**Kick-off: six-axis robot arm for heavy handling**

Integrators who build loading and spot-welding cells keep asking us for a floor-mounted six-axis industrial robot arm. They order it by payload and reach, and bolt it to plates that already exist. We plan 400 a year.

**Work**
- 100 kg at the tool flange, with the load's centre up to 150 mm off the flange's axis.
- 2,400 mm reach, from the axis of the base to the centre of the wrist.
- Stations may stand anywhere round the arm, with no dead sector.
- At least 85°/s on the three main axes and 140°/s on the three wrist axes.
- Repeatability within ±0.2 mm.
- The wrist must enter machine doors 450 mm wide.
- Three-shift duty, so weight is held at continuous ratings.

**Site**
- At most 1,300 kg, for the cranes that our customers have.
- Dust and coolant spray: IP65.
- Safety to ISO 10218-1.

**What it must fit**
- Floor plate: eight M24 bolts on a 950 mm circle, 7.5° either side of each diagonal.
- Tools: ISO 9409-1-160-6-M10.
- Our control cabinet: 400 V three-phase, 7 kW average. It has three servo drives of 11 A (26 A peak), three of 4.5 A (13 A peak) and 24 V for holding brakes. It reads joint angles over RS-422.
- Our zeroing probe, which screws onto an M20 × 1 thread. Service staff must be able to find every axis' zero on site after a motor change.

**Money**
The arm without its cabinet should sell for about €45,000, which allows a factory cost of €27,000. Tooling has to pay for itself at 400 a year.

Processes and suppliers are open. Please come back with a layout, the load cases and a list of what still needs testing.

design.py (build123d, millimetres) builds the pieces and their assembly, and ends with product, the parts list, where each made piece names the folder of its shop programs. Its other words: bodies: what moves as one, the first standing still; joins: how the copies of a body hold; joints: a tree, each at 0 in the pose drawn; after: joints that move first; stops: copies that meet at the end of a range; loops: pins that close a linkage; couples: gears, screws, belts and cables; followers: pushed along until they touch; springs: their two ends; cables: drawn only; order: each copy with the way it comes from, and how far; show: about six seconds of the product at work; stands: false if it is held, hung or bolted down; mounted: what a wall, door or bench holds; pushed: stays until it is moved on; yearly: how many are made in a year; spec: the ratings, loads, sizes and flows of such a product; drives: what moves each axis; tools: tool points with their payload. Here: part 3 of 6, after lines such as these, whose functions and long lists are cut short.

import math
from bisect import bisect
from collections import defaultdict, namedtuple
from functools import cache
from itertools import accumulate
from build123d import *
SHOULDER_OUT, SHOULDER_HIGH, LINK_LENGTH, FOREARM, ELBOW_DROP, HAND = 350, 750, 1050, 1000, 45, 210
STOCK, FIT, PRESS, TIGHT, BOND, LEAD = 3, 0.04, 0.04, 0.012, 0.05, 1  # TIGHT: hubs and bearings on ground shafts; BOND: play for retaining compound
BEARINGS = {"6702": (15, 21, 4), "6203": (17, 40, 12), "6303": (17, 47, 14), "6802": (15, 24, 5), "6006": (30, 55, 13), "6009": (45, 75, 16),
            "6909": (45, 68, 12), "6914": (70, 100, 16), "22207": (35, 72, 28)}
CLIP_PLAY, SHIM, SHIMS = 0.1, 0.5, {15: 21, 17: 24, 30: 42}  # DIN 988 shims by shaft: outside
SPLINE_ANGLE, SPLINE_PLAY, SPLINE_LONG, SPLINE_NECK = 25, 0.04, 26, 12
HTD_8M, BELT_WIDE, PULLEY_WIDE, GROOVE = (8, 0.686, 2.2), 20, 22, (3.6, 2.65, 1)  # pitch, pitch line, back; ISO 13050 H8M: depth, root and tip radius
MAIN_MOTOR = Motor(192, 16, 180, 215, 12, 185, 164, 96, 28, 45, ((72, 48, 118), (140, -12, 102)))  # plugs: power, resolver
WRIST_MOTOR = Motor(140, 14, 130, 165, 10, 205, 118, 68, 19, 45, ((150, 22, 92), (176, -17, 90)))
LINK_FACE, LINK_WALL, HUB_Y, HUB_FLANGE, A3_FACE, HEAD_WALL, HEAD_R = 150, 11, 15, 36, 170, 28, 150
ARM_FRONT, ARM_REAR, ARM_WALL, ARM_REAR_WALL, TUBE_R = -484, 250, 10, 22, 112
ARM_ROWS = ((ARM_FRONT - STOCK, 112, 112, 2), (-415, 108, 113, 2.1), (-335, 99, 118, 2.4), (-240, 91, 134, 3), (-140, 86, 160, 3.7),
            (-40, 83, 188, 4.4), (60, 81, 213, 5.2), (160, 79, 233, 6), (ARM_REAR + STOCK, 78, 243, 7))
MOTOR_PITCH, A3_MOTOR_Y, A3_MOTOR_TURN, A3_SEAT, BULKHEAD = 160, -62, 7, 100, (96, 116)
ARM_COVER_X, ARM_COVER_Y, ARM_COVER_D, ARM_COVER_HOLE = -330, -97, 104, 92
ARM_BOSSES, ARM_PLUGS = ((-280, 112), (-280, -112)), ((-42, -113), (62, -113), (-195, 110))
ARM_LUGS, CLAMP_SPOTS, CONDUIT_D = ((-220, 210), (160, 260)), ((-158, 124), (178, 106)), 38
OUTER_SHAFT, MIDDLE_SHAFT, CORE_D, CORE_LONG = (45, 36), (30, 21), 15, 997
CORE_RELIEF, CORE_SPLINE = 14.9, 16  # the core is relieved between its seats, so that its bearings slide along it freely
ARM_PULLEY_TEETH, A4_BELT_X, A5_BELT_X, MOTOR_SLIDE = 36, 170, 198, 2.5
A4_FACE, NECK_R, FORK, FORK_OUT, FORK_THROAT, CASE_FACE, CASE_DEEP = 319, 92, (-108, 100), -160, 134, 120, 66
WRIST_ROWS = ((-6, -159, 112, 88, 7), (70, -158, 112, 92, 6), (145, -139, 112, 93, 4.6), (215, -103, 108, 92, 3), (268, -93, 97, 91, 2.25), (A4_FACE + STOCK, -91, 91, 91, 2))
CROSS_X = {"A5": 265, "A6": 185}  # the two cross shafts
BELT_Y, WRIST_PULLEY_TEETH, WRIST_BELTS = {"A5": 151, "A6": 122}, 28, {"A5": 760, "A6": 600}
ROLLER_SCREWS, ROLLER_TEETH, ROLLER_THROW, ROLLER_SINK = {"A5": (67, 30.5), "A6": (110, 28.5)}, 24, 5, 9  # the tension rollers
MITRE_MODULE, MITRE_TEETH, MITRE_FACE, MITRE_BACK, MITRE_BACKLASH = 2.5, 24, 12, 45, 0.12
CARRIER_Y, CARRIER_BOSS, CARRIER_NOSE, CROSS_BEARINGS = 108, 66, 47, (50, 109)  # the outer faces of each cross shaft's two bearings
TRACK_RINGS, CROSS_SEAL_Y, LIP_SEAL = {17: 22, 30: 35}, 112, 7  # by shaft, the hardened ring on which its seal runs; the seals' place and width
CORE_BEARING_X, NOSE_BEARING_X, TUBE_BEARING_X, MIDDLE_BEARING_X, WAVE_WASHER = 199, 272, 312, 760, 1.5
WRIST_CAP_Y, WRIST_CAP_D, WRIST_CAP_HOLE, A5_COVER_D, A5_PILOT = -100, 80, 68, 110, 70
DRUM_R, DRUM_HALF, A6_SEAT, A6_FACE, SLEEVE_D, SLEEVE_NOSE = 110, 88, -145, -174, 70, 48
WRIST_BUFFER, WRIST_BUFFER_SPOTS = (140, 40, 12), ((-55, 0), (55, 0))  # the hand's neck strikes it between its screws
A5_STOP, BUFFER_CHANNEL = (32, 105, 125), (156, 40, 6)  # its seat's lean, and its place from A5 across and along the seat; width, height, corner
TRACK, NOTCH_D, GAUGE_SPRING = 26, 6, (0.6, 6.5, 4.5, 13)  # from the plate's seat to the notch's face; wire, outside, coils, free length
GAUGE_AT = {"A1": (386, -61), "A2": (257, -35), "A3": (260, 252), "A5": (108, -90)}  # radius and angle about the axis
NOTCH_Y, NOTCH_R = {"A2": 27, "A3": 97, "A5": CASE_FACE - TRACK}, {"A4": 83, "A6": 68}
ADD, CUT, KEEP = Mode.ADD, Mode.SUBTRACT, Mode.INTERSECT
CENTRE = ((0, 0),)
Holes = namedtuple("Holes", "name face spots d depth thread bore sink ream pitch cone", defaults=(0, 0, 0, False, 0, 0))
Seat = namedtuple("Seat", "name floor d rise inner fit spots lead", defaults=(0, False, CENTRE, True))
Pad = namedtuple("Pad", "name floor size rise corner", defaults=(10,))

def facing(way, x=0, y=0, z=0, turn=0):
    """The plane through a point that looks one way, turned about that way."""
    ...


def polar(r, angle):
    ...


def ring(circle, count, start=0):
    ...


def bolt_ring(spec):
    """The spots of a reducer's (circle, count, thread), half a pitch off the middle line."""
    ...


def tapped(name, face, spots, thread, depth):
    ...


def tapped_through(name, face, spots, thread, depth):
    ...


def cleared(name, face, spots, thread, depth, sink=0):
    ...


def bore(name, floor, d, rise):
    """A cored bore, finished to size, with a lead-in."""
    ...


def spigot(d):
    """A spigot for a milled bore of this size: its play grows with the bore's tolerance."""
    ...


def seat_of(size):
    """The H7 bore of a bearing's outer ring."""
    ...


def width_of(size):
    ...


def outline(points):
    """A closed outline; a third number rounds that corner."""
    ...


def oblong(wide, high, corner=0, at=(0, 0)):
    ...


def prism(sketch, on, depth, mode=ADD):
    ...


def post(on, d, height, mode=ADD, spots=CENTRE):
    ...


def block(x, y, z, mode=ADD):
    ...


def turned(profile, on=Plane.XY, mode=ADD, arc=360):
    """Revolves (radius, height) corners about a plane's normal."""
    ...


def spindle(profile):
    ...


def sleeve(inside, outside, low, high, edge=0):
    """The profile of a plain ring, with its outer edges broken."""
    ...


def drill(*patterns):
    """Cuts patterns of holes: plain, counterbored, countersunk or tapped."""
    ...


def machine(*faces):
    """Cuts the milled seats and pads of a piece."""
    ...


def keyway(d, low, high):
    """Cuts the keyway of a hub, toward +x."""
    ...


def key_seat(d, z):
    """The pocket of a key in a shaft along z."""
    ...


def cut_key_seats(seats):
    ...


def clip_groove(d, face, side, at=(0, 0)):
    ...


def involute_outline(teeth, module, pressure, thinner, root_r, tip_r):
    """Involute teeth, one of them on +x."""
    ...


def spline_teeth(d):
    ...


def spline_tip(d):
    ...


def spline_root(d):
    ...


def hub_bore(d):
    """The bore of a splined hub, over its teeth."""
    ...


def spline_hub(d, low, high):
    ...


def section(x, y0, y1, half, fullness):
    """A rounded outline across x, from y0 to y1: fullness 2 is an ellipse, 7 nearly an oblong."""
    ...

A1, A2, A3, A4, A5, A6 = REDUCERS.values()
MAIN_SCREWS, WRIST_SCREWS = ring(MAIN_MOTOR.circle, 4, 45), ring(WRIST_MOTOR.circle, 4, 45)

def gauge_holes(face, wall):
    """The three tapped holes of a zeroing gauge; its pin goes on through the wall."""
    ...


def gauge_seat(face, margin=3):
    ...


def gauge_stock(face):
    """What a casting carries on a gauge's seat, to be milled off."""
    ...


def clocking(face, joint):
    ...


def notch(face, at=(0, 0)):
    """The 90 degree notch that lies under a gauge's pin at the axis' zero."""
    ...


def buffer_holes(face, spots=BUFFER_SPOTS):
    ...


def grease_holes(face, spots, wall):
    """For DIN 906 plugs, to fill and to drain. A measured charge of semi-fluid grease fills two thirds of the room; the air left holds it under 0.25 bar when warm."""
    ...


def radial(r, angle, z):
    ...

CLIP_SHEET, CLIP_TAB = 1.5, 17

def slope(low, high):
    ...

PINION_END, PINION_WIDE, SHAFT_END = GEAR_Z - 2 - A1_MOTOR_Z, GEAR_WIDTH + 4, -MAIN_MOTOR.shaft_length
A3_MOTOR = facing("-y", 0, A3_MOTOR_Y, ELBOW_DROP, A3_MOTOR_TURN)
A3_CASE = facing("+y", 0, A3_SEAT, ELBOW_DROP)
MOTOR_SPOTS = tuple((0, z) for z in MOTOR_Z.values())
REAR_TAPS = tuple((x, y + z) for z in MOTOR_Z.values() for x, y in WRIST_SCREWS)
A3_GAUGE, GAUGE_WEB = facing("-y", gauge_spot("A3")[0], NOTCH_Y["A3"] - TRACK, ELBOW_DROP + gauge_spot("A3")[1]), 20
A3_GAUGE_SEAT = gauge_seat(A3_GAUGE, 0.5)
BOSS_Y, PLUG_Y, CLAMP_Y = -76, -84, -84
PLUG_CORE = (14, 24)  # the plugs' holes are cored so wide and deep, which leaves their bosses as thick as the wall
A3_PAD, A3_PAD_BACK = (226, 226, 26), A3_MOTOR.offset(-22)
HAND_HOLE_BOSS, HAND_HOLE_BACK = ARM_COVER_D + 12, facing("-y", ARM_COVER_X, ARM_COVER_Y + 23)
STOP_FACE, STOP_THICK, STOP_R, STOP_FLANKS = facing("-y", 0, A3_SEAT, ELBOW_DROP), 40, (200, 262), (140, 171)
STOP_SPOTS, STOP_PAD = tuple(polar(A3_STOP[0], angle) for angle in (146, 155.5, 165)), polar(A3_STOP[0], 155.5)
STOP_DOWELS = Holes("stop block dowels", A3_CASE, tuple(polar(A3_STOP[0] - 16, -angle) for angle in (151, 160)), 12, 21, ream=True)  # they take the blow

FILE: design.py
ARM_REAR_SEATS = (
    Pad("motor face", facing("+x", ARM_REAR), (180, 510), STOCK + 1),
    Seat("A6 motor spigot", facing("+x", ARM_REAR - ARM_REAR_WALL - 1), WRIST_MOTOR.spigot, ARM_REAR_WALL + 1, WRIST_MOTOR.spigot - 4 * STOCK, True),
    # the two belt motors slide in their bores, as far as the slots in their flanges let them, to fit and tension the belts
    Seat("belt motor bores", facing("+x", ARM_REAR - ARM_REAR_WALL - 1), WRIST_MOTOR.spigot + 2 * MOTOR_SLIDE, ARM_REAR_WALL + 1, WRIST_MOTOR.spigot - 4 * STOCK, spots=MOTOR_SPOTS[::2]),
    Seat("bulkhead face", facing("+x", BULKHEAD[1]), 98, 14),
    bore("bearing seat", facing("+x", BULKHEAD[1] - BEARINGS["6009"][2]), seat_of("6009") + BOND, BEARINGS["6009"][2]),
)
ARM_FRONT_SEATS = (Seat("wrist face", facing("-x", ARM_FRONT), 2 * TUBE_R + 10, STOCK + 1, 118), bore("wrist register", facing("-x", ARM_FRONT + 25), 130, 25))
ARM_MOTOR_SEATS = (
    Pad("A3 motor face", A3_MOTOR, (204, 204), 30, 16),
    bore("A3 motor spigot", A3_MOTOR.offset(-23), MAIN_MOTOR.spigot, 23),
    Seat("cover seat", facing("-y", ARM_COVER_X, ARM_COVER_Y + 5), ARM_COVER_D + 6, 16),
    bore("cover bore", facing("-y", ARM_COVER_X, ARM_COVER_Y + 24), ARM_COVER_HOLE, 19),
    Seat("bosses", facing("-y", y=BOSS_Y), 34, STOCK + 1, spots=ARM_BOSSES),
    Seat("plug seats", facing("-y", y=PLUG_Y), 40, STOCK + 1, spots=ARM_PLUGS),
    Seat("clamp seats", facing("-y", y=CLAMP_Y), 26, STOCK + 1, spots=CLAMP_SPOTS),
)
ARM_GEAR_SEATS = (Seat("A3 reducer face", A3_CASE, 366, STOCK + 1, A3.body - 4 * STOCK), bore("A3 reducer bore", A3_CASE.offset(-16), A3.body, 16),
                  Seat("stop seat", facing("+y", STOP_PAD[0], A3_SEAT, ELBOW_DROP + STOP_PAD[1]), 160, STOCK + 1))
ARM_HOLES = (
    tapped_through("wrist motors", facing("+x", ARM_REAR), tuple(spot for spot in REAR_TAPS if abs(spot[1]) < MOTOR_PITCH), 10, ARM_REAR_WALL + 1),
    tapped("wrist motors", facing("+x", ARM_REAR), tuple(spot for spot in REAR_TAPS if abs(spot[1]) > MOTOR_PITCH), 10, ARM_REAR_WALL + 1),
    tapped("A4 housing", facing("-x", ARM_FRONT), ring(160, 12, 15), 10, 23),
    tapped_through("A3 motor", A3_MOTOR, MAIN_SCREWS, 12, 23),
    tapped("A3 reducer", A3_CASE, bolt_ring(A3.case_ring), 12, 28),
    tapped("equipment", facing("-y", y=BOSS_Y), ARM_BOSSES, 10, 12),
    tapped("stop block", A3_CASE, tuple((x, -z) for x, z in STOP_SPOTS), 12, 21),
    tapped("plugs", facing("-y", y=PLUG_Y), ARM_PLUGS, 20, 14),
    tapped("front clamp", facing("-y", y=CLAMP_Y), CLAMP_SPOTS[:1], 8, 14),
    tapped_through("rear clamp", facing("-y", y=CLAMP_Y), CLAMP_SPOTS[1:], 8, 17),
    *(tapped("load pads", facing("+z", x, 0, z), ((0, -26), (0, 26)), 12, 16) for x, z in ARM_LUGS),
    *gauge_holes(A3_GAUGE, GAUGE_WEB + 1), STOP_DOWELS, clocking(facing("-x", ARM_FRONT), "A4 housing"),
)


def arm_body(wall=0):
    """The flowing body, from the round neck to the tall rear face; with a wall, the room inside it."""
    with BuildPart() as body:
        loft([section(x, wall - wide, wide - wall, high - wall, fullness) for x, wide, high, fullness in ARM_ROWS])
        if wall:
            block((ARM_FRONT + 24, ARM_REAR - ARM_REAR_WALL), (-200, 200), (-300, 300), KEEP)
            # the A3 motor's pad and the hand hole's boss join the wall all round
            prism(oblong(*A3_PAD), A3_PAD_BACK, TUBE_R, CUT)
            post(HAND_HOLE_BACK, HAND_HOLE_BOSS, TUBE_R, CUT)
    return body.part


def stop_outline():
    (r, R), (a, b) = STOP_R, STOP_FLANKS
    return outline([polar(r, a), polar(R, a), polar(R, (a + b) / 2), polar(R, b), polar(r, b), polar(r, (a + b) / 2)])


STOP_HOLES = cleared("arm", facing("-z", z=-STOP_THICK), tuple((x, -z) for x, z in STOP_SPOTS), 12, STOP_THICK, 13)
STOP_REAMED = STOP_DOWELS._replace(face=STOP_HOLES.face, d=STOP_DOWELS.d + FIT / 2, depth=STOP_THICK + 2)


def make_stop_block():
    with BuildPart() as stop:
        prism(stop_outline(), Plane.XY, -STOP_THICK)
        drill(STOP_HOLES, STOP_REAMED)
    return stop.part


@cache
def arm_casting():
    with BuildPart() as arm:
        add(arm_body())
        prism(stop_outline(), STOP_FACE.offset(-STOCK), A3_SEAT - 40 + STOCK)
        prism(outline([(-52, 90), (-32, -22, 8), (32, -22, 8), (52, 90)]), A3_GAUGE, -GAUGE_WEB)
        gauge_stock(A3_GAUGE)
        add(arm_body(ARM_WALL), mode=CUT)
        # seats of the A3 motor and reducer
        prism(oblong(*A3_PAD), A3_PAD_BACK, 34)
        prism(oblong(204 - 2 * STOCK, 204 - 2 * STOCK, 14), A3_MOTOR.offset(STOCK), 40, CUT)
        turned([(0, -42), (170, -42, 8), (178, -10), (178, STOCK), (0, STOCK)], A3_CASE)
        turned([(136, -60), (146, -60), (166, -40), (136, -40)], facing("+y", 0, A3_SEAT, ELBOW_DROP, -130), arc=66)
        turned([(0, -61), (A3.body / 2 - 5, -61), (A3.body / 2 + 3, -52), (A3.body / 2 + 3, -16), (A3.body / 2 - STOCK, -12), (A3.body / 2 - STOCK, 10), (0, 10)], A3_CASE, CUT)
        post(A3_MOTOR.offset(-30), MAIN_MOTOR.spigot - 2 * STOCK, 40, CUT)
        # bulkhead for the rear bearing of the drive shafts
        prism(outline([(-52, -60), (-74, -150), (74, -150), (74, -100), (44, -60), (44, 60), (-52, 60)]), facing("+x", BULKHEAD[0] + 2), 14)
        post(facing("+x", BULKHEAD[0]), 94, BULKHEAD[1] - BULKHEAD[0] + STOCK)
        turned([(0, 90), (33, 90), (33, BULKHEAD[1] - 16 + STOCK), (37.5 - STOCK, BULKHEAD[1] - 16 + STOCK), (37.5 - STOCK, 125), (0, 125)], facing("+x"), CUT)
        post(facing("+x", ARM_REAR - 30), WRIST_MOTOR.spigot - 2 * STOCK, 40, CUT, MOTOR_SPOTS)
        turned([(0, ARM_FRONT), (94, ARM_FRONT), (94, ARM_FRONT + 34, 4), (70, ARM_FRONT + 34), (66, ARM_FRONT + 24), (0, ARM_FRONT + 24)], facing("+x"))
        post(facing("+x", ARM_FRONT - 10), 130 - 2 * STOCK, 50, CUT)
        # hand hole, bosses and lugs
        post(HAND_HOLE_BACK, HAND_HOLE_BOSS, 19)
        post(facing("-y", ARM_COVER_X, -60), ARM_COVER_HOLE - 2 * STOCK, 60, CUT)
        post(facing("-y", y=-40), 26, -40 - BOSS_Y + STOCK, spots=ARM_BOSSES)
        post(facing("-y", y=-52), 34, -52 - PLUG_Y + STOCK, spots=ARM_PLUGS)
        post(facing("-y", y=PLUG_Y - STOCK), PLUG_CORE[0], -PLUG_CORE[1], CUT, ARM_PLUGS)
        for spot, foot, d in zip(CLAMP_SPOTS, (-56, -72), (20, 17)):
            post(facing("-y", y=foot), d, foot - CLAMP_Y + STOCK, spots=(spot,))
        post(facing("-y", y=CLAMP_Y + 12), 14, -6, CUT, CLAMP_SPOTS[1:])  # the rear clamp's boss is cored behind its thread
        for (x, z), foot in zip(ARM_LUGS, (128, 226)):
            loft([Plane.XY.offset(foot) * oblong(48, 92, 20, (x, 0)), Plane.XY.offset(z) * oblong(38, 86, 18, (x, 0))])
        turned([(0, -200), (53, -200), (64, -98), (0, -98)], facing("+x", 0, -143.5, -19), CUT)  # the scoop ahead of the A3 motor
    return arm.part


def make_arm_housing():
    with BuildPart() as arm:
        add(arm_casting())
        machine(*ARM_REAR_SEATS, *ARM_FRONT_SEATS, *ARM_MOTOR_SEATS, *ARM_GEAR_SEATS, A3_GAUGE_SEAT)
        drill(*ARM_HOLES)
    return arm.part


def cap_profile(outside, hole, thick, deep, barb=0):
    """A round cover with a hollow spigot; a barb on its thinned end snaps behind the wall, and has a sloping back, so that the cover can be prised off."""
    r = (hole - 2 * BOND) / 2
    tab = [(r, 4 - deep), (r + barb, 4 - barb - deep), (r + barb, 3 - deep), (r - 0.6, -deep), (r - TAB_THICK, -deep), (r - TAB_THICK, -TAB_ROOT, 1), (r - 4, -TAB_ROOT)]
    end = tab if barb else [(r, 1 - deep), (r - 0.6, -deep), (r - 4, -deep)]
    return [(0, thick), (outside / 2 - 1.5, thick), (outside / 2, thick - 1.5), (outside / 2, 0), (r, 0), *end, (r - 4, 0), (0, 0)]


ARM_COVER_GRIP, COVER_RING, COVER_GROOVE = 18.2, (88, 2), (88.6, -8.8, -6)
TABS, TAB_THICK, TAB_ROOT, TAB_GAP, TAB_BARB = 6, 2.2, 11, 36, 0.5
ARM_COVER_DEEP = ARM_COVER_GRIP + 4
ARM_COVER = cap_profile(ARM_COVER_D, ARM_COVER_HOLE, 5, ARM_COVER_DEEP, TAB_BARB)
COVER_GAPS = Seat("gaps between the tabs", facing("-z", z=-TAB_ROOT), TAB_GAP, ARM_COVER_DEEP - TAB_ROOT, spots=ring(ARM_COVER_HOLE, TABS))


def make_arm_cover():
    with BuildPart() as cover:
        turned(ARM_COVER)
        turned(sleeve(COVER_GROOVE[0], ARM_COVER_HOLE + 2, *COVER_GROOVE[1:]), mode=CUT)
        machine(COVER_GAPS)
    return cover.part


def clip_ring(d):
    """The middle of a pipe clip's ring, from the foot of its screw."""
    return 0, d / 2 + CLIP_TAB, d / 2 + 0.3 + CLIP_SHEET


def make_pipe_clip(d):
    """DIN 3016; what it holds runs along x."""
    _, out, high = clip_ring(d)
    with BuildPart() as clip:
        turned(sleeve(2 * (high - CLIP_SHEET), 2 * high, -8, 8), facing("+x", 0, out, high))
        prism(oblong(16, out + 10, 3, (0, out / 2 - 5)), Plane.XY, CLIP_SHEET)
        post(Plane.XY, 8.4, CLIP_SHEET, CUT)
    return clip.part


# ---------------------------------------------------------------- shafts and belts in the arm
# A shaft along z: its profile, its key seats, its circlips as (size, face, side), and its spline as (size, end face, way inward)
Shaft = namedtuple("Shaft", "profile keys clips spline", defaults=((), (), None))


def spline_spans(d, end, inward):
    """Where the teeth of a spline lie, and the neck behind them."""
    stops = [end + inward * along for along in (0, SPLINE_LONG, SPLINE_LONG + SPLINE_NECK)]
    return sorted(stops[:2]), sorted(stops[1:])


def neck_of(d):
    return spline_root(d) - 0.2


def shaft_end(d, end, inward, splined=False):
    """The corners of one end, from its face on; a spline's end is tapered, so that it finds its hub."""
    r, tip = (d + TIGHT) / 2, spline_tip(d) / 2
    if not splined:
        return [(r - 0.5, end), (r, end + inward * 0.5)]
    shoulder = end + inward * (SPLINE_LONG + SPLINE_NECK)
    return [(neck_of(d) / 2, end), (tip, end + inward * 3), (tip, shoulder), (r, shoulder + inward * 2)]


def shaft_profile(d, inside, low, high, splined):
    return [(inside / 2, low), *shaft_end(d, low, 1, splined == low), *shaft_end(d, high, -1, splined == high)[::-1], (inside / 2, high)]


def hub_mouth(d, face, inward):
    """The funnel of a splined hub."""
    return [(d / 2 + 0.5, face), (hub_bore(d) / 2, face + inward * 2)]


def make_shaft(shaft):
    with BuildPart() as part:
        turned(shaft.profile)
        cut_key_seats(shaft.keys)
        for clip in shaft.clips:
            clip_groove(*clip)
        if shaft.spline:
            d, (teeth, neck) = shaft.spline[0], spline_spans(*shaft.spline)
            turned(sleeve(neck_of(d), d + 2, *neck), mode=CUT)
            with BuildSketch(mode=Mode.PRIVATE) as gaps:
                Circle(d / 2 + 1)
                add(involute_outline(spline_teeth(d), 1, SPLINE_ANGLE, SPLINE_PLAY, spline_root(d) / 2, spline_tip(d) / 2 + 0.1), mode=CUT)
            prism(gaps.sketch, Plane.XY.offset(teeth[0]), SPLINE_LONG, CUT)
    return part.part


def socket_profile(shaft, outside, low, high, floor):
    return [(outside / 2, low), (outside / 2, high - 1), (outside / 2 - 1, high), (shaft / 2 + 0.5, high), (shaft / 2, high - 0.5), (shaft / 2, floor)]


# A3 input shaft, measured from the motor's flange
A3_HUB_AT = A3_MOTOR_Y - (A3_FACE - A3.length)
A3_SHAFT = [(0, A3_HUB_AT - 43.5), (13, A3_HUB_AT - 43.5), (14, A3_HUB_AT - 42.5), (14, SHAFT_END - 13), *socket_profile(28, 44, SHAFT_END - 5, -6, SHAFT_END), (0, SHAFT_END)]
A3_KEYS = (key_seat(28, A3_HUB_AT - 24),)


def make_a3_shaft():
    with BuildPart() as shaft:
        turned(A3_SHAFT)
        keyway(28, SHAFT_END + 3, 0)
        cut_key_seats(A3_KEYS)
    return shaft.part


# The three drive shafts are measured along the arm's x. The outer one stays in the arm, with both pulleys and belts; the other two
# come out with the wrist. All three plug in on splines, which find their hubs as the wrist's axes are rocked by hand.
MOTOR_SHAFT_X = ARM_REAR - WRIST_MOTOR.shaft_length
MITRE_X = {axis: x + MITRE_BACK - FOREARM for axis, x in CROSS_X.items()}  # the backs of the driving mitre gears
A4_HUB, NEST, COUPLING = (BULKHEAD[1], 140), (143, 185), (177, 243)
OUTER_FRONT, TUBE_FRONT, CORE_FRONT = A4_FACE + A4.length - SPLINE_LONG - SPLINE_NECK - FOREARM, NOSE_BEARING_X - 1.5 - FOREARM, CORE_BEARING_X - FOREARM
TUBE_REAR, CORE_REAR, NOSE_FLOOR = COUPLING[0] - 3, CORE_FRONT + CORE_LONG, NOSE_BEARING_X + width_of("6802") - FOREARM
# Each driving mitre gear stands on a shim and a circlip. The core runs in a 6802 just ahead of its gear and in another behind it, in the nose of
# the middle shaft, and a wave washer keeps it against that one; a seal follows. Half way to its coupling it runs in a 6702, which floats in the
# middle shaft's honed bore, and is pushed on to its k5 seat with a long sleeve once both shafts are in. Together they first whirl at 5,700 rpm, and run at 3,000.
SHAFT_SEAL, CORE_SEAL = (17, 23, 3), (CORE_D, MIDDLE_SHAFT[1], 3)
CORE_HEAD, CORE_MIDDLE = NOSE_FLOOR + 5, (MIDDLE_BEARING_X - FOREARM - 1, MIDDLE_BEARING_X - FOREARM + width_of("6702") + 1)
CORE_PROFILE = [(0, CORE_FRONT), *shaft_end(CORE_D, CORE_FRONT, 1), ((CORE_D + TIGHT) / 2, CORE_HEAD), (CORE_RELIEF / 2, CORE_HEAD + 1), (CORE_RELIEF / 2, CORE_MIDDLE[0] - 1),
                *(((CORE_D + TIGHT / 2) / 2, x) for x in CORE_MIDDLE), (CORE_RELIEF / 2, CORE_MIDDLE[1] + 1), (CORE_RELIEF / 2, CORE_REAR - 3), (neck_of(CORE_SPLINE) / 2, CORE_REAR), (0, CORE_REAR)]
TUBE_NOSE = [(MIDDLE_SHAFT[1] / 2, NOSE_FLOOR), (seat_of("6802") / 2, NOSE_FLOOR), (seat_of("6802") / 2, TUBE_FRONT + 1), (seat_of("6802") / 2 + 0.6, TUBE_FRONT)]
DRIVE_SHAFTS = {
    "A4": Shaft(shaft_profile(*OUTER_SHAFT, OUTER_FRONT, A4_HUB[1], OUTER_FRONT), (key_seat(45, sum(A4_HUB) / 2 + 0.5),), ((45, BULKHEAD[1] - width_of("6009"), -1),), (45, OUTER_FRONT, 1)),
    "A5": Shaft([*TUBE_NOSE, *shaft_profile(*MIDDLE_SHAFT, TUBE_FRONT, TUBE_REAR, TUBE_REAR)[1:]], (key_seat(30, MITRE_X["A5"] - 10),),
                ((30, TUBE_BEARING_X - FOREARM, -1), (30, TUBE_BEARING_X + width_of("6006") - FOREARM, 1)), (30, TUBE_REAR, -1)),
    "A6": Shaft(CORE_PROFILE, (key_seat(CORE_D, MITRE_X["A6"] - 10),),
                ((CORE_D, CORE_FRONT + width_of("6802"), 1), (CORE_D, MITRE_X["A6"] + SHIM, 1), (CORE_D, NOSE_BEARING_X - FOREARM, -1)), (CORE_SPLINE, CORE_REAR, -1)),
}


def make_drive_shaft(axis):
    return make_shaft(DRIVE_SHAFTS[axis])


COUPLING_D = 34
COUPLING_PROFILE = [(COUPLING_D / 2 - 1, COUPLING[0]), *socket_profile(19, COUPLING_D, COUPLING[0] + 1, COUPLING[1], MOTOR_SHAFT_X), (hub_bore(CORE_SPLINE) / 2, MOTOR_SHAFT_X), *hub_mouth(CORE_SPLINE, COUPLING[0], 1)[::-1]]
COUPLING_TAP = tapped_through("set screw", facing("+y", 0, COUPLING_D / 2, MOTOR_SHAFT_X + 20), CENTRE, 5, 9)


def make_coupling():
    with BuildPart() as coupling:
        turned(COUPLING_PROFILE)
        spline_hub(CORE_SPLINE, COUPLING[0], MOTOR_SHAFT_X)
        keyway(19, MOTOR_SHAFT_X + 3, COUPLING[1])
        drill(COUPLING_TAP)
    return coupling.part


def pulley_radius(teeth):
    return HTD_8M[0] * teeth / (2 * math.pi) - HTD_8M[1]


ARM_PULLEY_R, WRIST_PULLEY_R, ROLLER_R = (pulley_radius(teeth) for teeth in (ARM_PULLEY_TEETH, WRIST_PULLEY_TEETH, ROLLER_TEETH))
PULLEY_SCREW_X = MOTOR_SHAFT_X - 5


def motor_pulley(low):
    high = low + PULLEY_WIDE
    return [(8, low), (ARM_PULLEY_R, low), (ARM_PULLEY_R, high), (ARM_PULLEY_R + 4, high + 0.5), (ARM_PULLEY_R + 4, high + 2.5), (22, high + 2.5), *socket_profile(19, 40, high + 4.5, COUPLING[1], MOTOR_SHAFT_X),
            (3.3, MOTOR_SHAFT_X), (3.3, PULLEY_SCREW_X), (8, PULLEY_SCREW_X)]


def shaft_pulley(low, hub_r):
    """From the hub over the front flange and the teeth; the belt goes on from the rear."""
    return [(hub_r, low - 2.5), (ARM_PULLEY_R + 4, low - 2.5), (ARM_PULLEY_R + 4, low - 0.5), (ARM_PULLEY_R, low), (ARM_PULLEY_R, low + PULLEY_WIDE)]


# The A4 pulley is of steel. It is heated and shrunk on its shaft, and carries the A5 pulley's nose in two 6909. Both their rings turn under the belt's pull,
# so both are fast, and the bearings have clearance C3: the outer rings are pressed in; no anvil reaches the inner ones, so the nose slides in with activator and retaining compound.
SHRUNK_R, NEST_R, NOSE_R, A4_BELT_END, NEST_CLIP = (45 - PRESS) / 2, (seat_of("6909") - 2 * TIGHT) / 2, (45 - BOND) / 2, A4_BELT_X + PULLEY_WIDE, (seat_of("6909"), NEST[1], 1)
A4_PULLEY = [(23, A4_HUB[0]), (26.5, A4_HUB[0]), (40, A4_HUB[0] + 4), *shaft_pulley(A4_BELT_X, 40), (NEST_R + 0.5, A4_BELT_END), (NEST_R, A4_BELT_END - 0.5), (NEST_R, NEST[0]), (29, NEST[0]),
             (29, A4_HUB[1] + 1), (SHRUNK_R, A4_HUB[1] + 1), (SHRUNK_R, A4_HUB[0] + 0.5)]
A5_PULLEY = [(NOSE_R - 0.5, NEST[0]), (NOSE_R, NEST[0] + 0.5), (NOSE_R, NEST[1]), (25.5, NEST[1]), *shaft_pulley(A5_BELT_X, 25.5), (18.5, A5_BELT_X + PULLEY_WIDE),
             (18.5, TUBE_REAR + 1), (hub_bore(30) / 2, TUBE_REAR + 1), *hub_mouth(30, NEST[0], 1)[::-1]]
# profile, foot of the teeth, shaft, and the length of the keyway or spline
ARM_PULLEYS = {
    "A4 motor pulley": (motor_pulley(A4_BELT_X), A4_BELT_X, 19, (MOTOR_SHAFT_X + 3, COUPLING[1])),
    "A5 motor pulley": (motor_pulley(A5_BELT_X), A5_BELT_X, 19, (MOTOR_SHAFT_X + 3, COUPLING[1])),
    "A4 shaft pulley": (A4_PULLEY, A4_BELT_X, 45, (A4_HUB[0], A4_HUB[1] + 1)),
    "A5 shaft pulley": (A5_PULLEY, A5_BELT_X, 30, (NEST[0], TUBE_REAR + 1)),
}


def groove_flank(radius):
    """One side of the groove on +x: its bottom, the end of the root arc, and the end of the tip arc."""
    deep, root, tip = GROOVE
    a, b = radius - deep + root, radius - tip
    half = math.degrees(math.acos((a * a + b * b - (root + tip) ** 2) / (2 * a * b)))
    return Vector(radius - deep, 0), (Vector(a, 0) * tip + Vector(polar(b, half)) * root) / (root + tip), Vector(polar(radius, half))


def grooves(radius, teeth):
    bottom, turn, land = groove_flank(radius)
    with BuildSketch() as half:
        with BuildLine():
            RadiusArc(bottom, turn, GROOVE[1])
            RadiusArc(turn, land, -GROOVE[2])
            Polyline(land, land + (1, 0), (radius + 1, 0), bottom)
        make_face()
        mirror(about=Plane.XZ)
    with BuildSketch() as sketch:
        with PolarLocations(0, teeth):
            add(half.sketch)
    return sketch.sketch


def make_arm_pulley(name):
    profile, low, shaft, span = ARM_PULLEYS[name]
    with BuildPart() as pulley:
        turned(profile)
        prism(grooves(ARM_PULLEY_R, ARM_PULLEY_TEETH), Plane.XY.offset(low), PULLEY_WIDE, CUT)
        (spline_hub if name == "A5 shaft pulley" else keyway)(shaft, *span)
        if name == "A4 shaft pulley":
            clip_groove(*NEST_CLIP)
    return pulley.part


def belt_line(r, span, roller=None, roller_r=0):
    """Round a wheel at the origin and one along x, and over a roller that lifts the upper run from inside."""
    with BuildSketch() as sketch:
        with BuildLine():
            ends = []
            for x, side in ((0, 1), (span, -1)):
                out = Vector(polar(1, slope((x, 0), roller) + side * math.degrees(math.acos((r - roller_r) / math.dist((x, 0), roller))) if roller else 90))
                ThreePointArc((x, -r), (x - side * r, 0), Vector(x, 0) + out * r)
                ends.append((Vector(x, 0) + out * r, Vector(roller) + out * roller_r if roller else Vector(span / 2, r)))
                Line(*ends[-1])
            Line((0, -r), (span, -r))
            if roller:
                RadiusArc(ends[0][1], ends[1][1], roller_r)
        make_face()
    return sketch.sketch


def make_belt(radius, span, roller=None):
    with BuildPart() as loop:
        for more, mode in ((HTD_8M[2], ADD), (0.02, CUT)):
            prism(belt_line(radius + more, span, roller, ROLLER_R + more), Plane.XY, BELT_WIDE, mode)
    return loop.part


# ================================================================ wrist
HOUSING_FRONT, HOUSING_REAR = A4_FACE + A4.flange_to, FOREARM + ARM_FRONT
A4_HOUSING = [(A4.body / 2 + LEAD, HOUSING_FRONT), (TUBE_R - 1, HOUSING_FRONT), (TUBE_R, HOUSING_FRONT + 1), (TUBE_R, HOUSING_REAR - 7), (TUBE_R - 1, HOUSING_REAR - 6), (TUBE_R - 1, HOUSING_REAR), (spigot(130) / 2, HOUSING_REAR),
              (spigot(130) / 2, HOUSING_REAR + 4), (64, HOUSING_REAR + 5), (55, HOUSING_REAR + 5), (55, HOUSING_REAR - 20), (A4.body / 2, HOUSING_REAR - 20), (A4.body / 2, HOUSING_FRONT + LEAD)]
A4_GAUGE = radial(NOTCH_R["A4"] + TRACK, 197, HOUSING_FRONT + 28)
A6_GAUGE = facing("-y", 0, -NOTCH_R["A6"] - TRACK, A6_SEAT + 16)
A4_FLAT = (Pad("gauge flat", A4_GAUGE, (58, 80), 4, 6),)
A4_JOINT = cleared("arm", facing("-z", z=HOUSING_REAR - 20), ring(160, 12, 15), 10, 20)

A4_HOUSING_HOLES = (tapped("A4 reducer", facing("-z", z=HOUSING_FRONT), bolt_ring(A4.case_ring), 8, 20), A4_JOINT, *gauge_holes(A4_GAUGE, 20),
                    clocking(facing("+z", z=HOUSING_REAR), "A4 housing")._replace(d=8 + FIT / 2))


def make_a4_housing():
    with BuildPart() as housing:
        turned(A4_HOUSING)
        machine(*A4_FLAT)
        drill(*A4_HOUSING_HOLES)
    return housing.part


# The notches of A4 and A6 lie outside the sealed reducers, on a ring and a drum that sit on the back of each output, on its pilot and a dowel.
# Both are measured from the output's front face
REAR_PILOTS, RING_THICK, DRUM_FLOOR, DRUM_WALL, A6_TAIL = {"A4": 90, "A6": 68}, 16, 5, 4, (124, 39)  # the A6 case is so slim from there on
RING_NOTCHES = {axis: notch(Plane(face.origin - (0, 0, z), face.x_dir, face.z_dir).offset(-TRACK)) for axis, face, z in (("A4", A4_GAUGE, A4_FACE), ("A6", A6_GAUGE, A6_FACE))}
NOTCH_RING = [(REAR_PILOTS["A4"] / 2, A4.length + 0.5), (REAR_PILOTS["A4"] / 2 + 0.5, A4.length), *sleeve(REAR_PILOTS["A4"], 2 * NOTCH_R["A4"], A4.length, A4.length + RING_THICK, 0.5)[1:]]
RING_BOLTS = cleared("A4 reducer", facing("+z", z=A4.length + RING_THICK), bolt_ring(A4.output_ring), 8, RING_THICK)
RING_HOLES = (RING_BOLTS, clocking(facing("-z", z=A4.length), "A4")._replace(depth=RING_THICK + 2), RING_NOTCHES["A4"])
DRUM_TOP, DRUM_RIM = A6.length + DRUM_FLOOR, A6_TAIL[1] + 1
NOTCH_DRUM = [(REAR_PILOTS["A6"] / 2, A6.length + 0.5), (REAR_PILOTS["A6"] / 2 + 0.5, A6.length), (NOTCH_R["A6"] - DRUM_WALL, A6.length), (NOTCH_R["A6"] - DRUM_WALL, DRUM_RIM),
              *sleeve(REAR_PILOTS["A6"], 2 * NOTCH_R["A6"], DRUM_RIM, DRUM_TOP, 0.5)[1:]]
DRUM_BOLTS = cleared("A6 reducer", facing("+z", z=DRUM_TOP), ring(88, 4, 45), 5, DRUM_FLOOR)
DRUM_DOWEL = Holes("clocking dowel", DRUM_BOLTS.face, ring(88, 1), 5, DRUM_FLOOR + 2, ream=True)
DRUM_HOLES = (DRUM_BOLTS, DRUM_DOWEL, RING_NOTCHES["A6"]._replace(depth=DRUM_WALL + 1))


def make_notch_ring():
    with BuildPart() as notched_ring:
        turned(NOTCH_RING)
        drill(*RING_HOLES)
    return notched_ring.part


def make_notch_drum():
    with BuildPart() as drum:
        turned(NOTCH_DRUM)
        drill(*DRUM_HOLES)
    return drum.part


CROSS_SPOTS = tuple((x, 0) for x in CROSS_X.values())
CARRIER_X, CARRIER_SIZE = sum(CROSS_X.values()) / 2, (152, 92)
CARRIER_SCREWS = tuple((CARRIER_X + x, z) for x in (-66, 0, 66) for z in (-37.5, 37.5))
CASE_R, CASE_END_R = 84, 66
CASE_SPOTS = (*(polar(CASE_R - 9, angle) for angle in (135, 225)), *((x, side * (CASE_R - 9 - (CASE_R - CASE_END_R) * x / CROSS_X["A5"])) for x in (20, 155, 208, 260) for side in (1, -1)), (CROSS_X["A5"] + 43, 24), (CROSS_X["A5"] + 43, -24))
CASE_DOWELS = (CASE_SPOTS[2], CASE_SPOTS[9])
CASE_SCREWS = tuple(spot for spot in CASE_SPOTS if spot not in CASE_DOWELS)
# Each wrist belt is 6 longer than its centres ask, and goes on slack. A toothed roller inside it, half way through its throw, takes that up, and has 2 in hand each way.
A5_COVER_SCREWS = ring(92, 4, 45)
A5_GAUGE, A4_NOSE = facing("+y", 0, CASE_FACE, -GAUGE_AT["A5"][0]), 12
WRIST_PLUGS = tuple(grease_holes(Plane((281, *polar(NECK_R + 3, angle)), (1, 0, 0), (0, *polar(1, angle))), CENTRE, 26) for angle in (119, -119))
WRIST_REAR_SEATS = (
    Seat("A4 reducer face", facing("+x", A4_FACE), 2 * NECK_R + 8, STOCK + 1, 66),
    bore("A4 register", facing("+x", A4_FACE - A4_NOSE - 1), 80, A4_NOSE + 1),
    Seat("core bearing seat", facing("+x", CORE_BEARING_X - WAVE_WASHER), seat_of("6802"), width_of("6802") + WAVE_WASHER + 1, fit=True, lead=False),
)
WRIST_COVER_SEATS = (
    Pad("cover face and gauge seat", facing("+y", 120, CASE_FACE, -22), (420, 220), STOCK + 1),
    Pad("carrier pocket", facing("+y", CARRIER_X, CARRIER_Y), (CARRIER_SIZE[0] + 2, CARRIER_SIZE[1] + 2), CASE_FACE - CARRIER_Y + 1),
    Seat("carrier bores", facing("+y", y=58), CARRIER_BOSS, CARRIER_Y - 58, CARRIER_BOSS - 4 * STOCK, True, CROSS_SPOTS),
    bore("support bearing seat", facing("+y", y=FORK[1] - 1), seat_of("6914"), CASE_FACE - FORK[1] + 1),
)
WRIST_GEAR_SEATS = (
    Seat("A5 cover face", facing("-y", y=FORK_OUT), 184, STOCK + 1, A5_PILOT - 4 * STOCK),
    Seat("screw groove", facing("-y", y=FORK_OUT + 10), 160, 11, A5_COVER_D + 2),
    bore("A5 pilot bore", facing("-y", y=FORK[0] + 4), A5_PILOT, FORK[0] + 4 - FORK_OUT),
    Seat("cap seat", facing("-y", CROSS_X["A5"], WRIST_CAP_Y + 4), WRIST_CAP_D + 3, 12),
    bore("cap bore", facing("-y", CROSS_X["A5"], WRIST_CAP_Y + 22), WRIST_CAP_HOLE, 18),
)
FORK_FACE = Seat("A5 reducer face", facing("+y", y=FORK[0]), A5.output + 12, STOCK + 1)
A5_RING = cleared("A5 reducer", facing("-y", y=FORK_OUT + 10), bolt_ring(A5.output_ring), 10, FORK[0] - FORK_OUT - 9)
A5_BUFFERS = tuple(Plane(Rot(0, side * A5_STOP[0], 0) * facing("-x", A5_STOP[1], 0, side * A5_STOP[2]).location) for side in (1, -1))
WRIST_HOLES = (
    tapped("A4 reducer", facing("+x", A4_FACE), bolt_ring(A4.output_ring), 8, 23), A5_RING,
    tapped("A5 cover", facing("-y", y=FORK_OUT), A5_COVER_SCREWS, 4, 11),
    tapped("carrier", facing("+y", y=CARRIER_Y), CARRIER_SCREWS, 6, 14),
    tapped("side cover", facing("+y", y=CASE_FACE), CASE_SCREWS, 6, 14),
    tapped_through("tension rollers", facing("+y", y=CASE_FACE), tuple(ROLLER_SCREWS.values()), 8, CASE_FACE - FORK[1]),
    *(buffer_holes(seat, WRIST_BUFFER_SPOTS) for seat in A5_BUFFERS),
    *gauge_holes(A5_GAUGE, A5_GAUGE.origin.Y - FORK[1]), *WRIST_PLUGS, clocking(facing("+x", A4_FACE), "A4"),
)
WRIST_DOWELS = Holes("dowels", facing("+y", y=CASE_FACE), CASE_DOWELS, 5, 7, ream=True)


def case_outline(inset=0):
    """The belt case on the wrist's far side."""
    r, end, half = CASE_R - inset, A4_FACE - 2 - inset, CASE_END_R - 2 - inset
    with BuildSketch() as case:
        with BuildLine():
            FilletPolyline(polar(r, -87.5), (end, -half), (end, half), polar(r, 87.5), radius=44 - inset)
            ThreePointArc(polar(r, 87.5), (-r, 0), polar(r, -87.5))
        make_face()
    return case.sketch


@cache
def wrist_casting():
    with BuildPart() as wrist:
        loft([section(*row) for row in WRIST_ROWS])
        turned([(0, FORK[0] + 10), (90, FORK[0] + 10), (90, FORK_OUT + 2, 7), (83, FORK_OUT - STOCK), (0, FORK_OUT - STOCK)], facing("+y"))
        # the fork: its throat slopes, so that the hand can swing 120 degrees each way
        throat = [(-120, 120), (184, 120), (FORK_THROAT, 34, 30), (FORK_THROAT, -34, 30), (184, -120), (-120, -120)]
        prism(outline(throat), facing("-y", y=150), 150 - FORK[0], CUT)
        # a channel in each slope seats a buffer and gives the hand room to squeeze it
        for seat in A5_BUFFERS:
            with BuildSketch(Plane(seat.origin, seat.x_dir, -seat.y_dir)):
                RectangleRounded(*BUFFER_CHANNEL, align=(Align.CENTER, Align.MIN))
            extrude(amount=A5_STOP[2] / 2, both=True, mode=CUT)
        prism(case_outline(), facing("+y", y=FORK[1]), CASE_FACE - FORK[1] + STOCK)
        prism(outline([(172, 58), (172, -58), (300, -56, 30), (300, 56, 30)]), facing("+y", y=50), FORK[1] - 49)
        post(facing("+y", y=FORK[0] - 1), A5.output + 6, STOCK + 1)
        post(facing("-y", CROSS_X["A5"], -60), WRIST_CAP_D + 8, -60 - WRIST_CAP_Y - 4 + STOCK)
        loft([facing("-y", CROSS_X["A5"] - 2, y) * oblong(*size) for y, size in ((WRIST_CAP_Y + 5, (92, 104, 26)), (-62, (98, 126, 32)))])  # the flat round the cap
        for plug in WRIST_PLUGS:
            post(plug.face, 20, -12)
        # the ear for the gauge of A5, the gear chamber and the cored bores
        prism(outline([(-42, -50), (-31, 22, 8), (31, 22, 8), (42, -50)]), A5_GAUGE.offset(STOCK), FORK[1] - CASE_FACE - STOCK)
        prism(outline([(-78, -40, 20), (-48, -68, 20), (62, -58, 16), (62, 58, 16), (-48, 68, 20), (-78, 40, 20)]), facing("+x", 178), 108, CUT)
        turned([(0, 156), (36, 156), (40, 180), (37, A4_FACE + 10), (0, A4_FACE + 10)], facing("+x"), CUT)
        post(facing("+x", 150), 34, CORE_BEARING_X + width_of("6802") - 150)
        for x in CROSS_X.values():
            turned([(0, 18), (27, 18), (36, 27), (36, 58), (CARRIER_BOSS / 2 - STOCK, 64), (CARRIER_BOSS / 2 - STOCK, 130), (0, 130)], facing("+y", x), CUT)
        post(facing("-y", CROSS_X["A5"], -60), WRIST_CAP_HOLE - 2 * STOCK, 60, CUT)
        post(facing("+y", y=FORK[1] - 5), BEARINGS["6914"][1] - 2 * STOCK, 40, CUT)
        post(facing("-y", y=FORK[0] + 10), A5_PILOT - 2 * STOCK, 80, CUT)
    return wrist.part


def make_wrist_body():
    with BuildPart() as wrist:
        add(wrist_casting())
        machine(*WRIST_REAR_SEATS, *WRIST_COVER_SEATS, *WRIST_GEAR_SEATS, FORK_FACE)
        drill(*WRIST_HOLES, WRIST_DOWELS)
    return wrist.part


COVER_BEARING, COVER_BOSS = BELT_Y["A5"] + PULLEY_WIDE + 2 - CASE_FACE, CASE_DEEP + 10
SIDE_COVER_SEATS = (Pad("rim", facing("-z", 120), (420, 180), STOCK + 1), Seat("boss", facing("-z", z=COVER_BEARING), 56, STOCK + 0.5),
                    Seat("bearing seat", facing("-z", z=COVER_BEARING + width_of("6203")), seat_of("6203") + FIT / 2, width_of("6203"), 0, True), Seat("relief", facing("-z", z=COVER_BEARING + width_of("6203") + 1), 30, 2))
SIDE_COVER_RING = cleared("wrist body", facing("+z", z=CASE_DEEP), CASE_SCREWS, 6, CASE_DEEP, CASE_DEEP - 28)
# The cover carries the A5 input shaft, so that belt is tensioned with the cover on: one port lies over its roller, the other over its free run, whose note gives the tension.
COVER_PORTS = tapped_through("belt ports", facing("+z", z=COVER_BOSS), (ROLLER_SCREWS["A5"], (CROSS_X["A5"] / 2, -35)), 32, 18)._replace(pitch=1.5)
PORT_SEATS = Seat("port seats", COVER_PORTS.face, 44, STOCK, spots=COVER_PORTS.spots)
COVER_DOWELS = Holes("dowels", facing("-z"), tuple((x, -y) for x, y in CASE_DOWELS), 5.05, 8, ream=True)


@cache
def side_cover_casting():
    with BuildPart() as room:
        extrude(Plane.XY.offset(-STOCK) * case_outline(7), CASE_DEEP + STOCK - 7, dir=(0, 0, 1), taper=1.6)
        for spot in CASE_SPOTS:
            turned([(0, -STOCK), (7, -STOCK), (8.5, CASE_DEEP - 7), (0, CASE_DEEP - 7)], facing("+z", *spot), CUT)
        turned([(0, COVER_BEARING - 2), (25, COVER_BEARING - 2), (27, CASE_DEEP - 7), (0, CASE_DEEP - 7)], mode=CUT)
    with BuildPart() as cover:
        extrude(Plane.XY.offset(-STOCK) * case_outline(), CASE_DEEP + STOCK, dir=(0, 0, 1), taper=1.3)
        fillet(cover.edges().group_by(Axis.Z)[-1], 10)
        add(room.part, mode=CUT)
        turned([(0, CASE_DEEP - 4), (29, CASE_DEEP - 4), (28, COVER_BOSS, 4), (0, COVER_BOSS)])
        for spot in COVER_PORTS.spots:
            turned([(0, CASE_DEEP - 1), (21, CASE_DEEP - 1), (20, COVER_BOSS + 2), (0, COVER_BOSS + 2)], facing("+z", *spot))
    return cover.part


def make_side_cover():
    with BuildPart() as cover:
        add(side_cover_casting())
        machine(*SIDE_COVER_SEATS, PORT_SEATS)
        drill(SIDE_COVER_RING, COVER_DOWELS, COVER_PORTS)
    return cover.part


WRIST_CAP = cap_profile(WRIST_CAP_D, WRIST_CAP_HOLE, 4, 12)
PILOT_DEEP = FORK[0] - FORK_OUT + 6
A5_COVER = [(0, 3), (A5_COVER_D / 2 - 1, 3), (A5_COVER_D / 2, 2), (A5_COVER_D / 2, 0), ((A5_PILOT - FIT) / 2, 0), ((A5_PILOT - FIT) / 2, 1 - PILOT_DEEP), (A5_PILOT / 2 - 1, -PILOT_DEEP), (A5_PILOT / 2 - 5, -PILOT_DEEP),
            (A5_PILOT / 2 - 5, -2), (0, -2)]
A5_COVER_HOLES = cleared("fork", facing("+z", z=3), A5_COVER_SCREWS, 4, 3)


def make_wrist_cap():
    return spindle(WRIST_CAP)


def make_a5_cover():
    """Its long spigot centres the A5 reducer in the fork."""
    with BuildPart() as cover:
        turned(A5_COVER)
        drill(A5_COVER_HOLES)
    return cover.part


# ---------------------------------------------------------------- cross shafts and mitre gears, measured along y
CARRIER_SEATS = (Seat("shaft holes", facing("+z", z=CARRIER_NOSE - 0.5), 34, CASE_FACE - CARRIER_NOSE + 1, spots=CROSS_SPOTS),
                 Seat("bearing seats", facing("+z", z=CROSS_BEARINGS[0]), seat_of("6303"), CASE_FACE - CROSS_BEARINGS[0], 30, True, CROSS_SPOTS))
CARRIER_CLIP, SLEEVE_CLIP = ((seat_of(size), CROSS_BEARINGS[1], 1) for size in ("6303", "6006"))  # they take the gears' thrust
CARRIER_HOLES = cleared("wrist body", facing("+z", z=CASE_FACE), CARRIER_SCREWS, 6, CASE_FACE - CARRIER_Y, 7)


def carrier_outline():
    return oblong(*CARRIER_SIZE, 10, (CARRIER_X, 0))


def make_bevel_carrier():
    with BuildPart() as carrier:
        prism(carrier_outline(), Plane.XY.offset(CARRIER_Y), CASE_FACE - CARRIER_Y)
        post(Plane.XY.offset(CARRIER_NOSE), CARRIER_BOSS - FIT, CARRIER_Y - CARRIER_NOSE, spots=CROSS_SPOTS)
        machine(*CARRIER_SEATS)
        for spot in CROSS_SPOTS:
            clip_groove(*CARRIER_CLIP, spot)
        drill(CARRIER_HOLES)
    return carrier.part


def collared(d, collar, high):
    """A shaft whose collar lies between a mitre gear's shim and the first bearing."""
    r = (d + TIGHT) / 2
    return [*shaft_end(d, GEAR_FRONT, 1), (r, MITRE_BACK + SHIM), (collar / 2, MITRE_BACK + SHIM), (collar / 2, CROSS_BEARINGS[0]), (r, CROSS_BEARINGS[0]), *shaft_end(d, high, -1)[::-1]]


def cross_keys(d, axis):
    return key_seat(d, MITRE_BACK - 10), key_seat(d, BELT_Y[axis] + PULLEY_WIDE / 2)


def pulley_clips(d, axis):
    """An A6 pulley lies between its seal's ring and a circlip, an A5 pulley between two circlips."""
    return ((d, BELT_Y[axis], -1),) * (axis == "A5") + ((d, BELT_Y[axis] + PULLEY_WIDE, 1),)


# Lip seals keep the grease from the belts: one on each cross shaft, and one outside and one inside the hollow shaft.
GEAR_FRONT, SHAFT_ENDS = 23, {axis: y + PULLEY_WIDE + 4 for axis, y in BELT_Y.items()}
CROSS_SHAFTS = {axis: Shaft([(0, GEAR_FRONT), *collared(17, 23, end), (0, end)], cross_keys(17, axis), pulley_clips(17, axis)) for axis, end in SHAFT_ENDS.items()}
HOLLOW_END = SHAFT_ENDS["A6"]
SEAL_Y = HOLLOW_END - SHAFT_SEAL[2] - 0.5
HOLLOW_SHAFT = Shaft([(10, GEAR_FRONT), *collared(30, 36, HOLLOW_END), (12, HOLLOW_END), (SHAFT_SEAL[1] / 2, HOLLOW_END - 0.5), (SHAFT_SEAL[1] / 2, SEAL_Y), (10, SEAL_Y)], cross_keys(30, "A6"), pulley_clips(30, "A6"))
A5_SHAFT_END = FORK[0] + A5.length - SPLINE_LONG - 3.5
A5_SHAFT = Shaft(shaft_profile(17, 0, A5_SHAFT_END, CASE_FACE + COVER_BEARING + width_of("6203"), A5_SHAFT_END), cross_keys(17, "A5")[1:], pulley_clips(17, "A5"), (17, A5_SHAFT_END, 1))
SPACERS = {d: sleeve(d + 0.2, d + 6, low + width_of(size), high - width_of(size)) for d, size, (low, high) in ((17, "6303", CROSS_BEARINGS), (30, "6006", CROSS_BEARINGS), (45, "6909", NEST))}
SLEEVE_PROFILE = [(23, SLEEVE_NOSE), (SLEEVE_D / 2 - 1, SLEEVE_NOSE), ((SLEEVE_D - FIT) / 2, SLEEVE_NOSE + 1), ((SLEEVE_D - FIT) / 2, DRUM_HALF), (48, DRUM_HALF), (48, DRUM_HALF + 9), (38, DRUM_HALF + 9), (38, CASE_FACE - 17),
                  ((SLEEVE_D + TIGHT) / 2, CASE_FACE - 17), ((SLEEVE_D + TIGHT) / 2, CASE_FACE - 1), (SLEEVE_D / 2 - 1, CASE_FACE), (seat_of("6006") / 2 + 0.6, CASE_FACE),
                  (seat_of("6006") / 2, CASE_FACE - 0.6), (seat_of("6006") / 2, CROSS_BEARINGS[0]), (23, CROSS_BEARINGS[0])]
SLEEVE_HOLES = cleared("swing housing", facing("+z", z=DRUM_HALF + 9), ring(86, 6), 5, 9)


def make_cross_shaft(axis):
    return make_shaft(CROSS_SHAFTS[axis])


def make_hollow_shaft():
    return make_shaft(HOLLOW_SHAFT)


def make_a5_input_shaft():
    return make_shaft(A5_SHAFT)


def make_bearing_spacer(shaft):
    return spindle(SPACERS[shaft])


def make_trunnion_sleeve():
    with BuildPart() as trunnion:
        turned(SLEEVE_PROFILE)
        clip_groove(*SLEEVE_CLIP)
        drill(SLEEVE_HOLES)
    return trunnion.part


GEAR_TAP = tapped_through("set screw", facing("+y", 0, 21, MITRE_BACK - 5.5), CENTRE, 5, 14)


def make_mitre_gear(shaft):
    """Straight mitre gear with its apex at the origin, its hub up z and a tooth on +x."""
    m, pitch_r, bore_r = MITRE_MODULE, MITRE_MODULE * MITRE_TEETH / 2, (shaft - TIGHT) / 2
    cone, small = pitch_r * math.sqrt(2), 1 - MITRE_FACE / (pitch_r * math.sqrt(2))
    back = lambda height, scale=1: ((pitch_r + height / math.sqrt(2)) * scale, (pitch_r - height / math.sqrt(2)) * scale)

    def flank(height):
        """A point of the gap, on the spur gear that the back cone unrolls to."""
        r, involute = cone + height, lambda a: math.tan(a) - a
        half = (math.pi * m / 2 + MITRE_BACKLASH / 2) / (2 * cone) - involute(math.radians(20)) + involute(math.acos(min(cone * math.cos(math.radians(20)) / r, 1)))
        return r * math.sin(half), r * math.cos(half) - cone
    right = [flank(h * m) for h in (-1.25, 0, 1.5)]
    with BuildSketch() as gap:
        with BuildLine():
            for side in (1, -1):
                ThreePointArc(*[(side * x, y) for x, y in right])
            for x, y in (right[0], right[2]):
                Line((x, y), (-x, y))
        make_face()
    ends = [Plane((pitch_r * s, 0, pitch_r * s), (0, -1, 0), (1, 0, 1)) * gap.sketch.face().scale(s, (0, 0, 0)) for s in (0.6, 1.1)]
    cutter = Solid.make_loft([end.outer_wire() for end in ends], ruled=True)
    with BuildPart() as gear:
        turned([(bore_r, back(-1.6 * m, small)[1]), back(-1.6 * m, small), back(m, small), back(m), back(-2.2 * m), (21, back(-2.2 * m)[1]), (21, MITRE_BACK), (bore_r, MITRE_BACK)])
        add([Rot(0, 0, (k + 0.5) * 360 / MITRE_TEETH) * cutter for k in range(MITRE_TEETH)], mode=CUT)
        keyway(shaft, 0, MITRE_BACK)
        drill(GEAR_TAP)
    return gear.part


def make_track_ring(shaft):
    """A hardened and ground inner ring, from the outer bearing to the A6 pulleys."""
    return spindle(sleeve(shaft, TRACK_RINGS[shaft], CROSS_BEARINGS[1], BELT_Y["A6"], 0.5))


PULLEY_TAP = tapped_through("set screw", facing("-x", -WRIST_PULLEY_R, 0, PULLEY_WIDE / 2), CENTRE, 5, WRIST_PULLEY_R - 6)


def make_wrist_pulley(shaft):
    """It slides on by hand. It has one flange, and the two pulleys of a belt have theirs on opposite sides."""
    with BuildPart() as pulley:
        turned(sleeve(shaft + 2 * TIGHT, 2 * WRIST_PULLEY_R, 0, PULLEY_WIDE))
        prism(grooves(WRIST_PULLEY_R, WRIST_PULLEY_TEETH), Plane.XY, PULLEY_WIDE, CUT)
        turned(sleeve(2 * WRIST_PULLEY_R - 12, 2 * WRIST_PULLEY_R + 8, -1, 0))
        keyway(shaft, 0, PULLEY_WIDE)
        drill(PULLEY_TAP)
    return pulley.part


ROLLER_FOOT, ROLLER_POST, ROLLER_HEXAGON = BELT_Y["A6"] + 1 - CASE_FACE, 18, (19, 4)
ROLLER_HIGH = ROLLER_FOOT + BELT_WIDE + ROLLER_HEXAGON[1]


def make_tension_roller():
    """A toothed ball-bearing roller on an eccentric post, which a box spanner turns by its hexagon."""
    wheel = facing("+z", ROLLER_THROW, 0, ROLLER_FOOT)
    with BuildPart() as roller:
        post(wheel, 2 * ROLLER_R, BELT_WIDE)
        prism(grooves(ROLLER_R, ROLLER_TEETH), wheel, BELT_WIDE, CUT)
        post(Plane.XY, ROLLER_POST, ROLLER_FOOT)
        with BuildSketch(Plane.XY.offset(ROLLER_HIGH)):
            RegularPolygon(ROLLER_HEXAGON[0] / 2, 6, major_radius=False)
        extrude(amount=-ROLLER_HEXAGON[1])
        drill(cleared("screw", facing("+z", z=ROLLER_HIGH), CENTRE, 8, ROLLER_HIGH, ROLLER_SINK))
    return roller.part


def make_roller_spacer():
    return spindle(sleeve(8.4, ROLLER_POST, 0, BELT_Y["A5"] - BELT_Y["A6"]))


def make_wrist_belt(axis):
    return make_belt(WRIST_PULLEY_R, CROSS_X[axis], (ROLLER_SCREWS[axis][0] + ROLLER_THROW, ROLLER_SCREWS[axis][1]))


# ---------------------------------------------------------------- swing housing and tool flange (A6 points to -z)
A5_NOTCH, HAND_ROOM = A5_GAUGE.offset(-TRACK), A6_FACE + DRUM_TOP + 9
SWING_PLUGS = (grease_holes(radial(NECK_R + 1, 210, -110), CENTRE, 21), grease_holes(facing("+x", DRUM_R - 2), CENTRE, 27))
A5_DOWEL = Holes("clocking dowel", facing("-y", y=-DRUM_HALF), ring(A5.case_ring[0], 1), 8, 11, ream=True)
SWING_GEAR_SEATS = (Seat("A5 reducer face", facing("-y", y=-DRUM_HALF), 2 * DRUM_R + 2, 10, A5.body - 4 * STOCK), bore("A5 reducer bore", facing("-y", y=14 - DRUM_HALF), A5.body, 14),
                    gauge_seat(A6_GAUGE))
SWING_SLEEVE_SEATS = (Seat("sleeve face", facing("+y", y=DRUM_HALF), 150, STOCK + 3, SLEEVE_D - 4 * STOCK), bore("sleeve bore", facing("+y", y=57), SLEEVE_D, DRUM_HALF - 57),
                      Seat("notch pad", A5_NOTCH, 36, STOCK + 1))
SWING_HAND_SEATS = (Seat("A6 reducer face", facing("-z", z=A6_SEAT), 2 * NECK_R + 16, STOCK + 1, A6.body - 4 * STOCK), bore("A6 reducer bore", facing("-z", z=A6_SEAT + 14), A6.body, 14))
SWING_HOLES = (
    tapped("A5 reducer", facing("-y", y=-DRUM_HALF), bolt_ring(A5.case_ring), 8, 20), A5_DOWEL,
    tapped("sleeve", facing("+y", y=DRUM_HALF), SLEEVE_HOLES.spots, 5, 14),
    *gauge_holes(A6_GAUGE, 24), *SWING_PLUGS, notch(A5_NOTCH),
    tapped("A6 reducer", facing("-z", z=A6_SEAT), bolt_ring(A6.case_ring), 6, 16),
)


@cache
def swing_casting():
    with BuildPart() as swing:
        turned([(0, -DRUM_HALF - STOCK), (DRUM_R, -DRUM_HALF - STOCK), (DRUM_R, -56, 60), (DRUM_R - 8, 40, 50), (72, DRUM_HALF + STOCK, 8), (0, DRUM_HALF + STOCK)], facing("+y"))
        turned([(0, A6_SEAT - STOCK), (NECK_R, A6_SEAT - STOCK), (NECK_R, -75, 60), (78, -30), (0, -30)])
        prism(oblong(58, 36, 8, (0, 1)), A6_GAUGE.offset(STOCK), -16 - STOCK)
        prism(oblong(30, 16, 5), A5_NOTCH.offset(STOCK), -10)
        loft([facing("-x", -out, 0, -106) * oblong(*size) for out, size in ((NECK_R + 3, (36, 60, 10)), (NECK_R - 10, (56, 72, 14)))])  # the rib down the front of the neck
        for plug in SWING_PLUGS:
            post(plug.face, 22, -12)
        # rooms for the two reducers and the mitre gears
        r = A5.body / 2
        turned([(0, -100), (r - STOCK, -100), (r - STOCK, 10 - DRUM_HALF), (r + 2, 14 - DRUM_HALF), (r + 2, -38), (82, 28, 20), (56, 58), (SLEEVE_D / 2 - STOCK, 58), (SLEEVE_D / 2 - STOCK, 100), (0, 100)], facing("+y"), CUT)
        r = A6.body / 2
        turned([(0, -160), (r - STOCK, -160), (r - STOCK, A6_SEAT + 10), (r + 1.5, A6_SEAT + 14), (r + 1.5, HAND_ROOM), (42, HAND_ROOM), (42, -50), (0, -50)], mode=CUT)
    return swing.part


def make_swing_housing():
    with BuildPart() as swing:
        add(swing_casting())
        machine(*SWING_GEAR_SEATS, *SWING_SLEEVE_SEATS, *SWING_HAND_SEATS)
        drill(*SWING_HOLES)
    return swing.part


FLANGE_THICK = HAND + A6_FACE
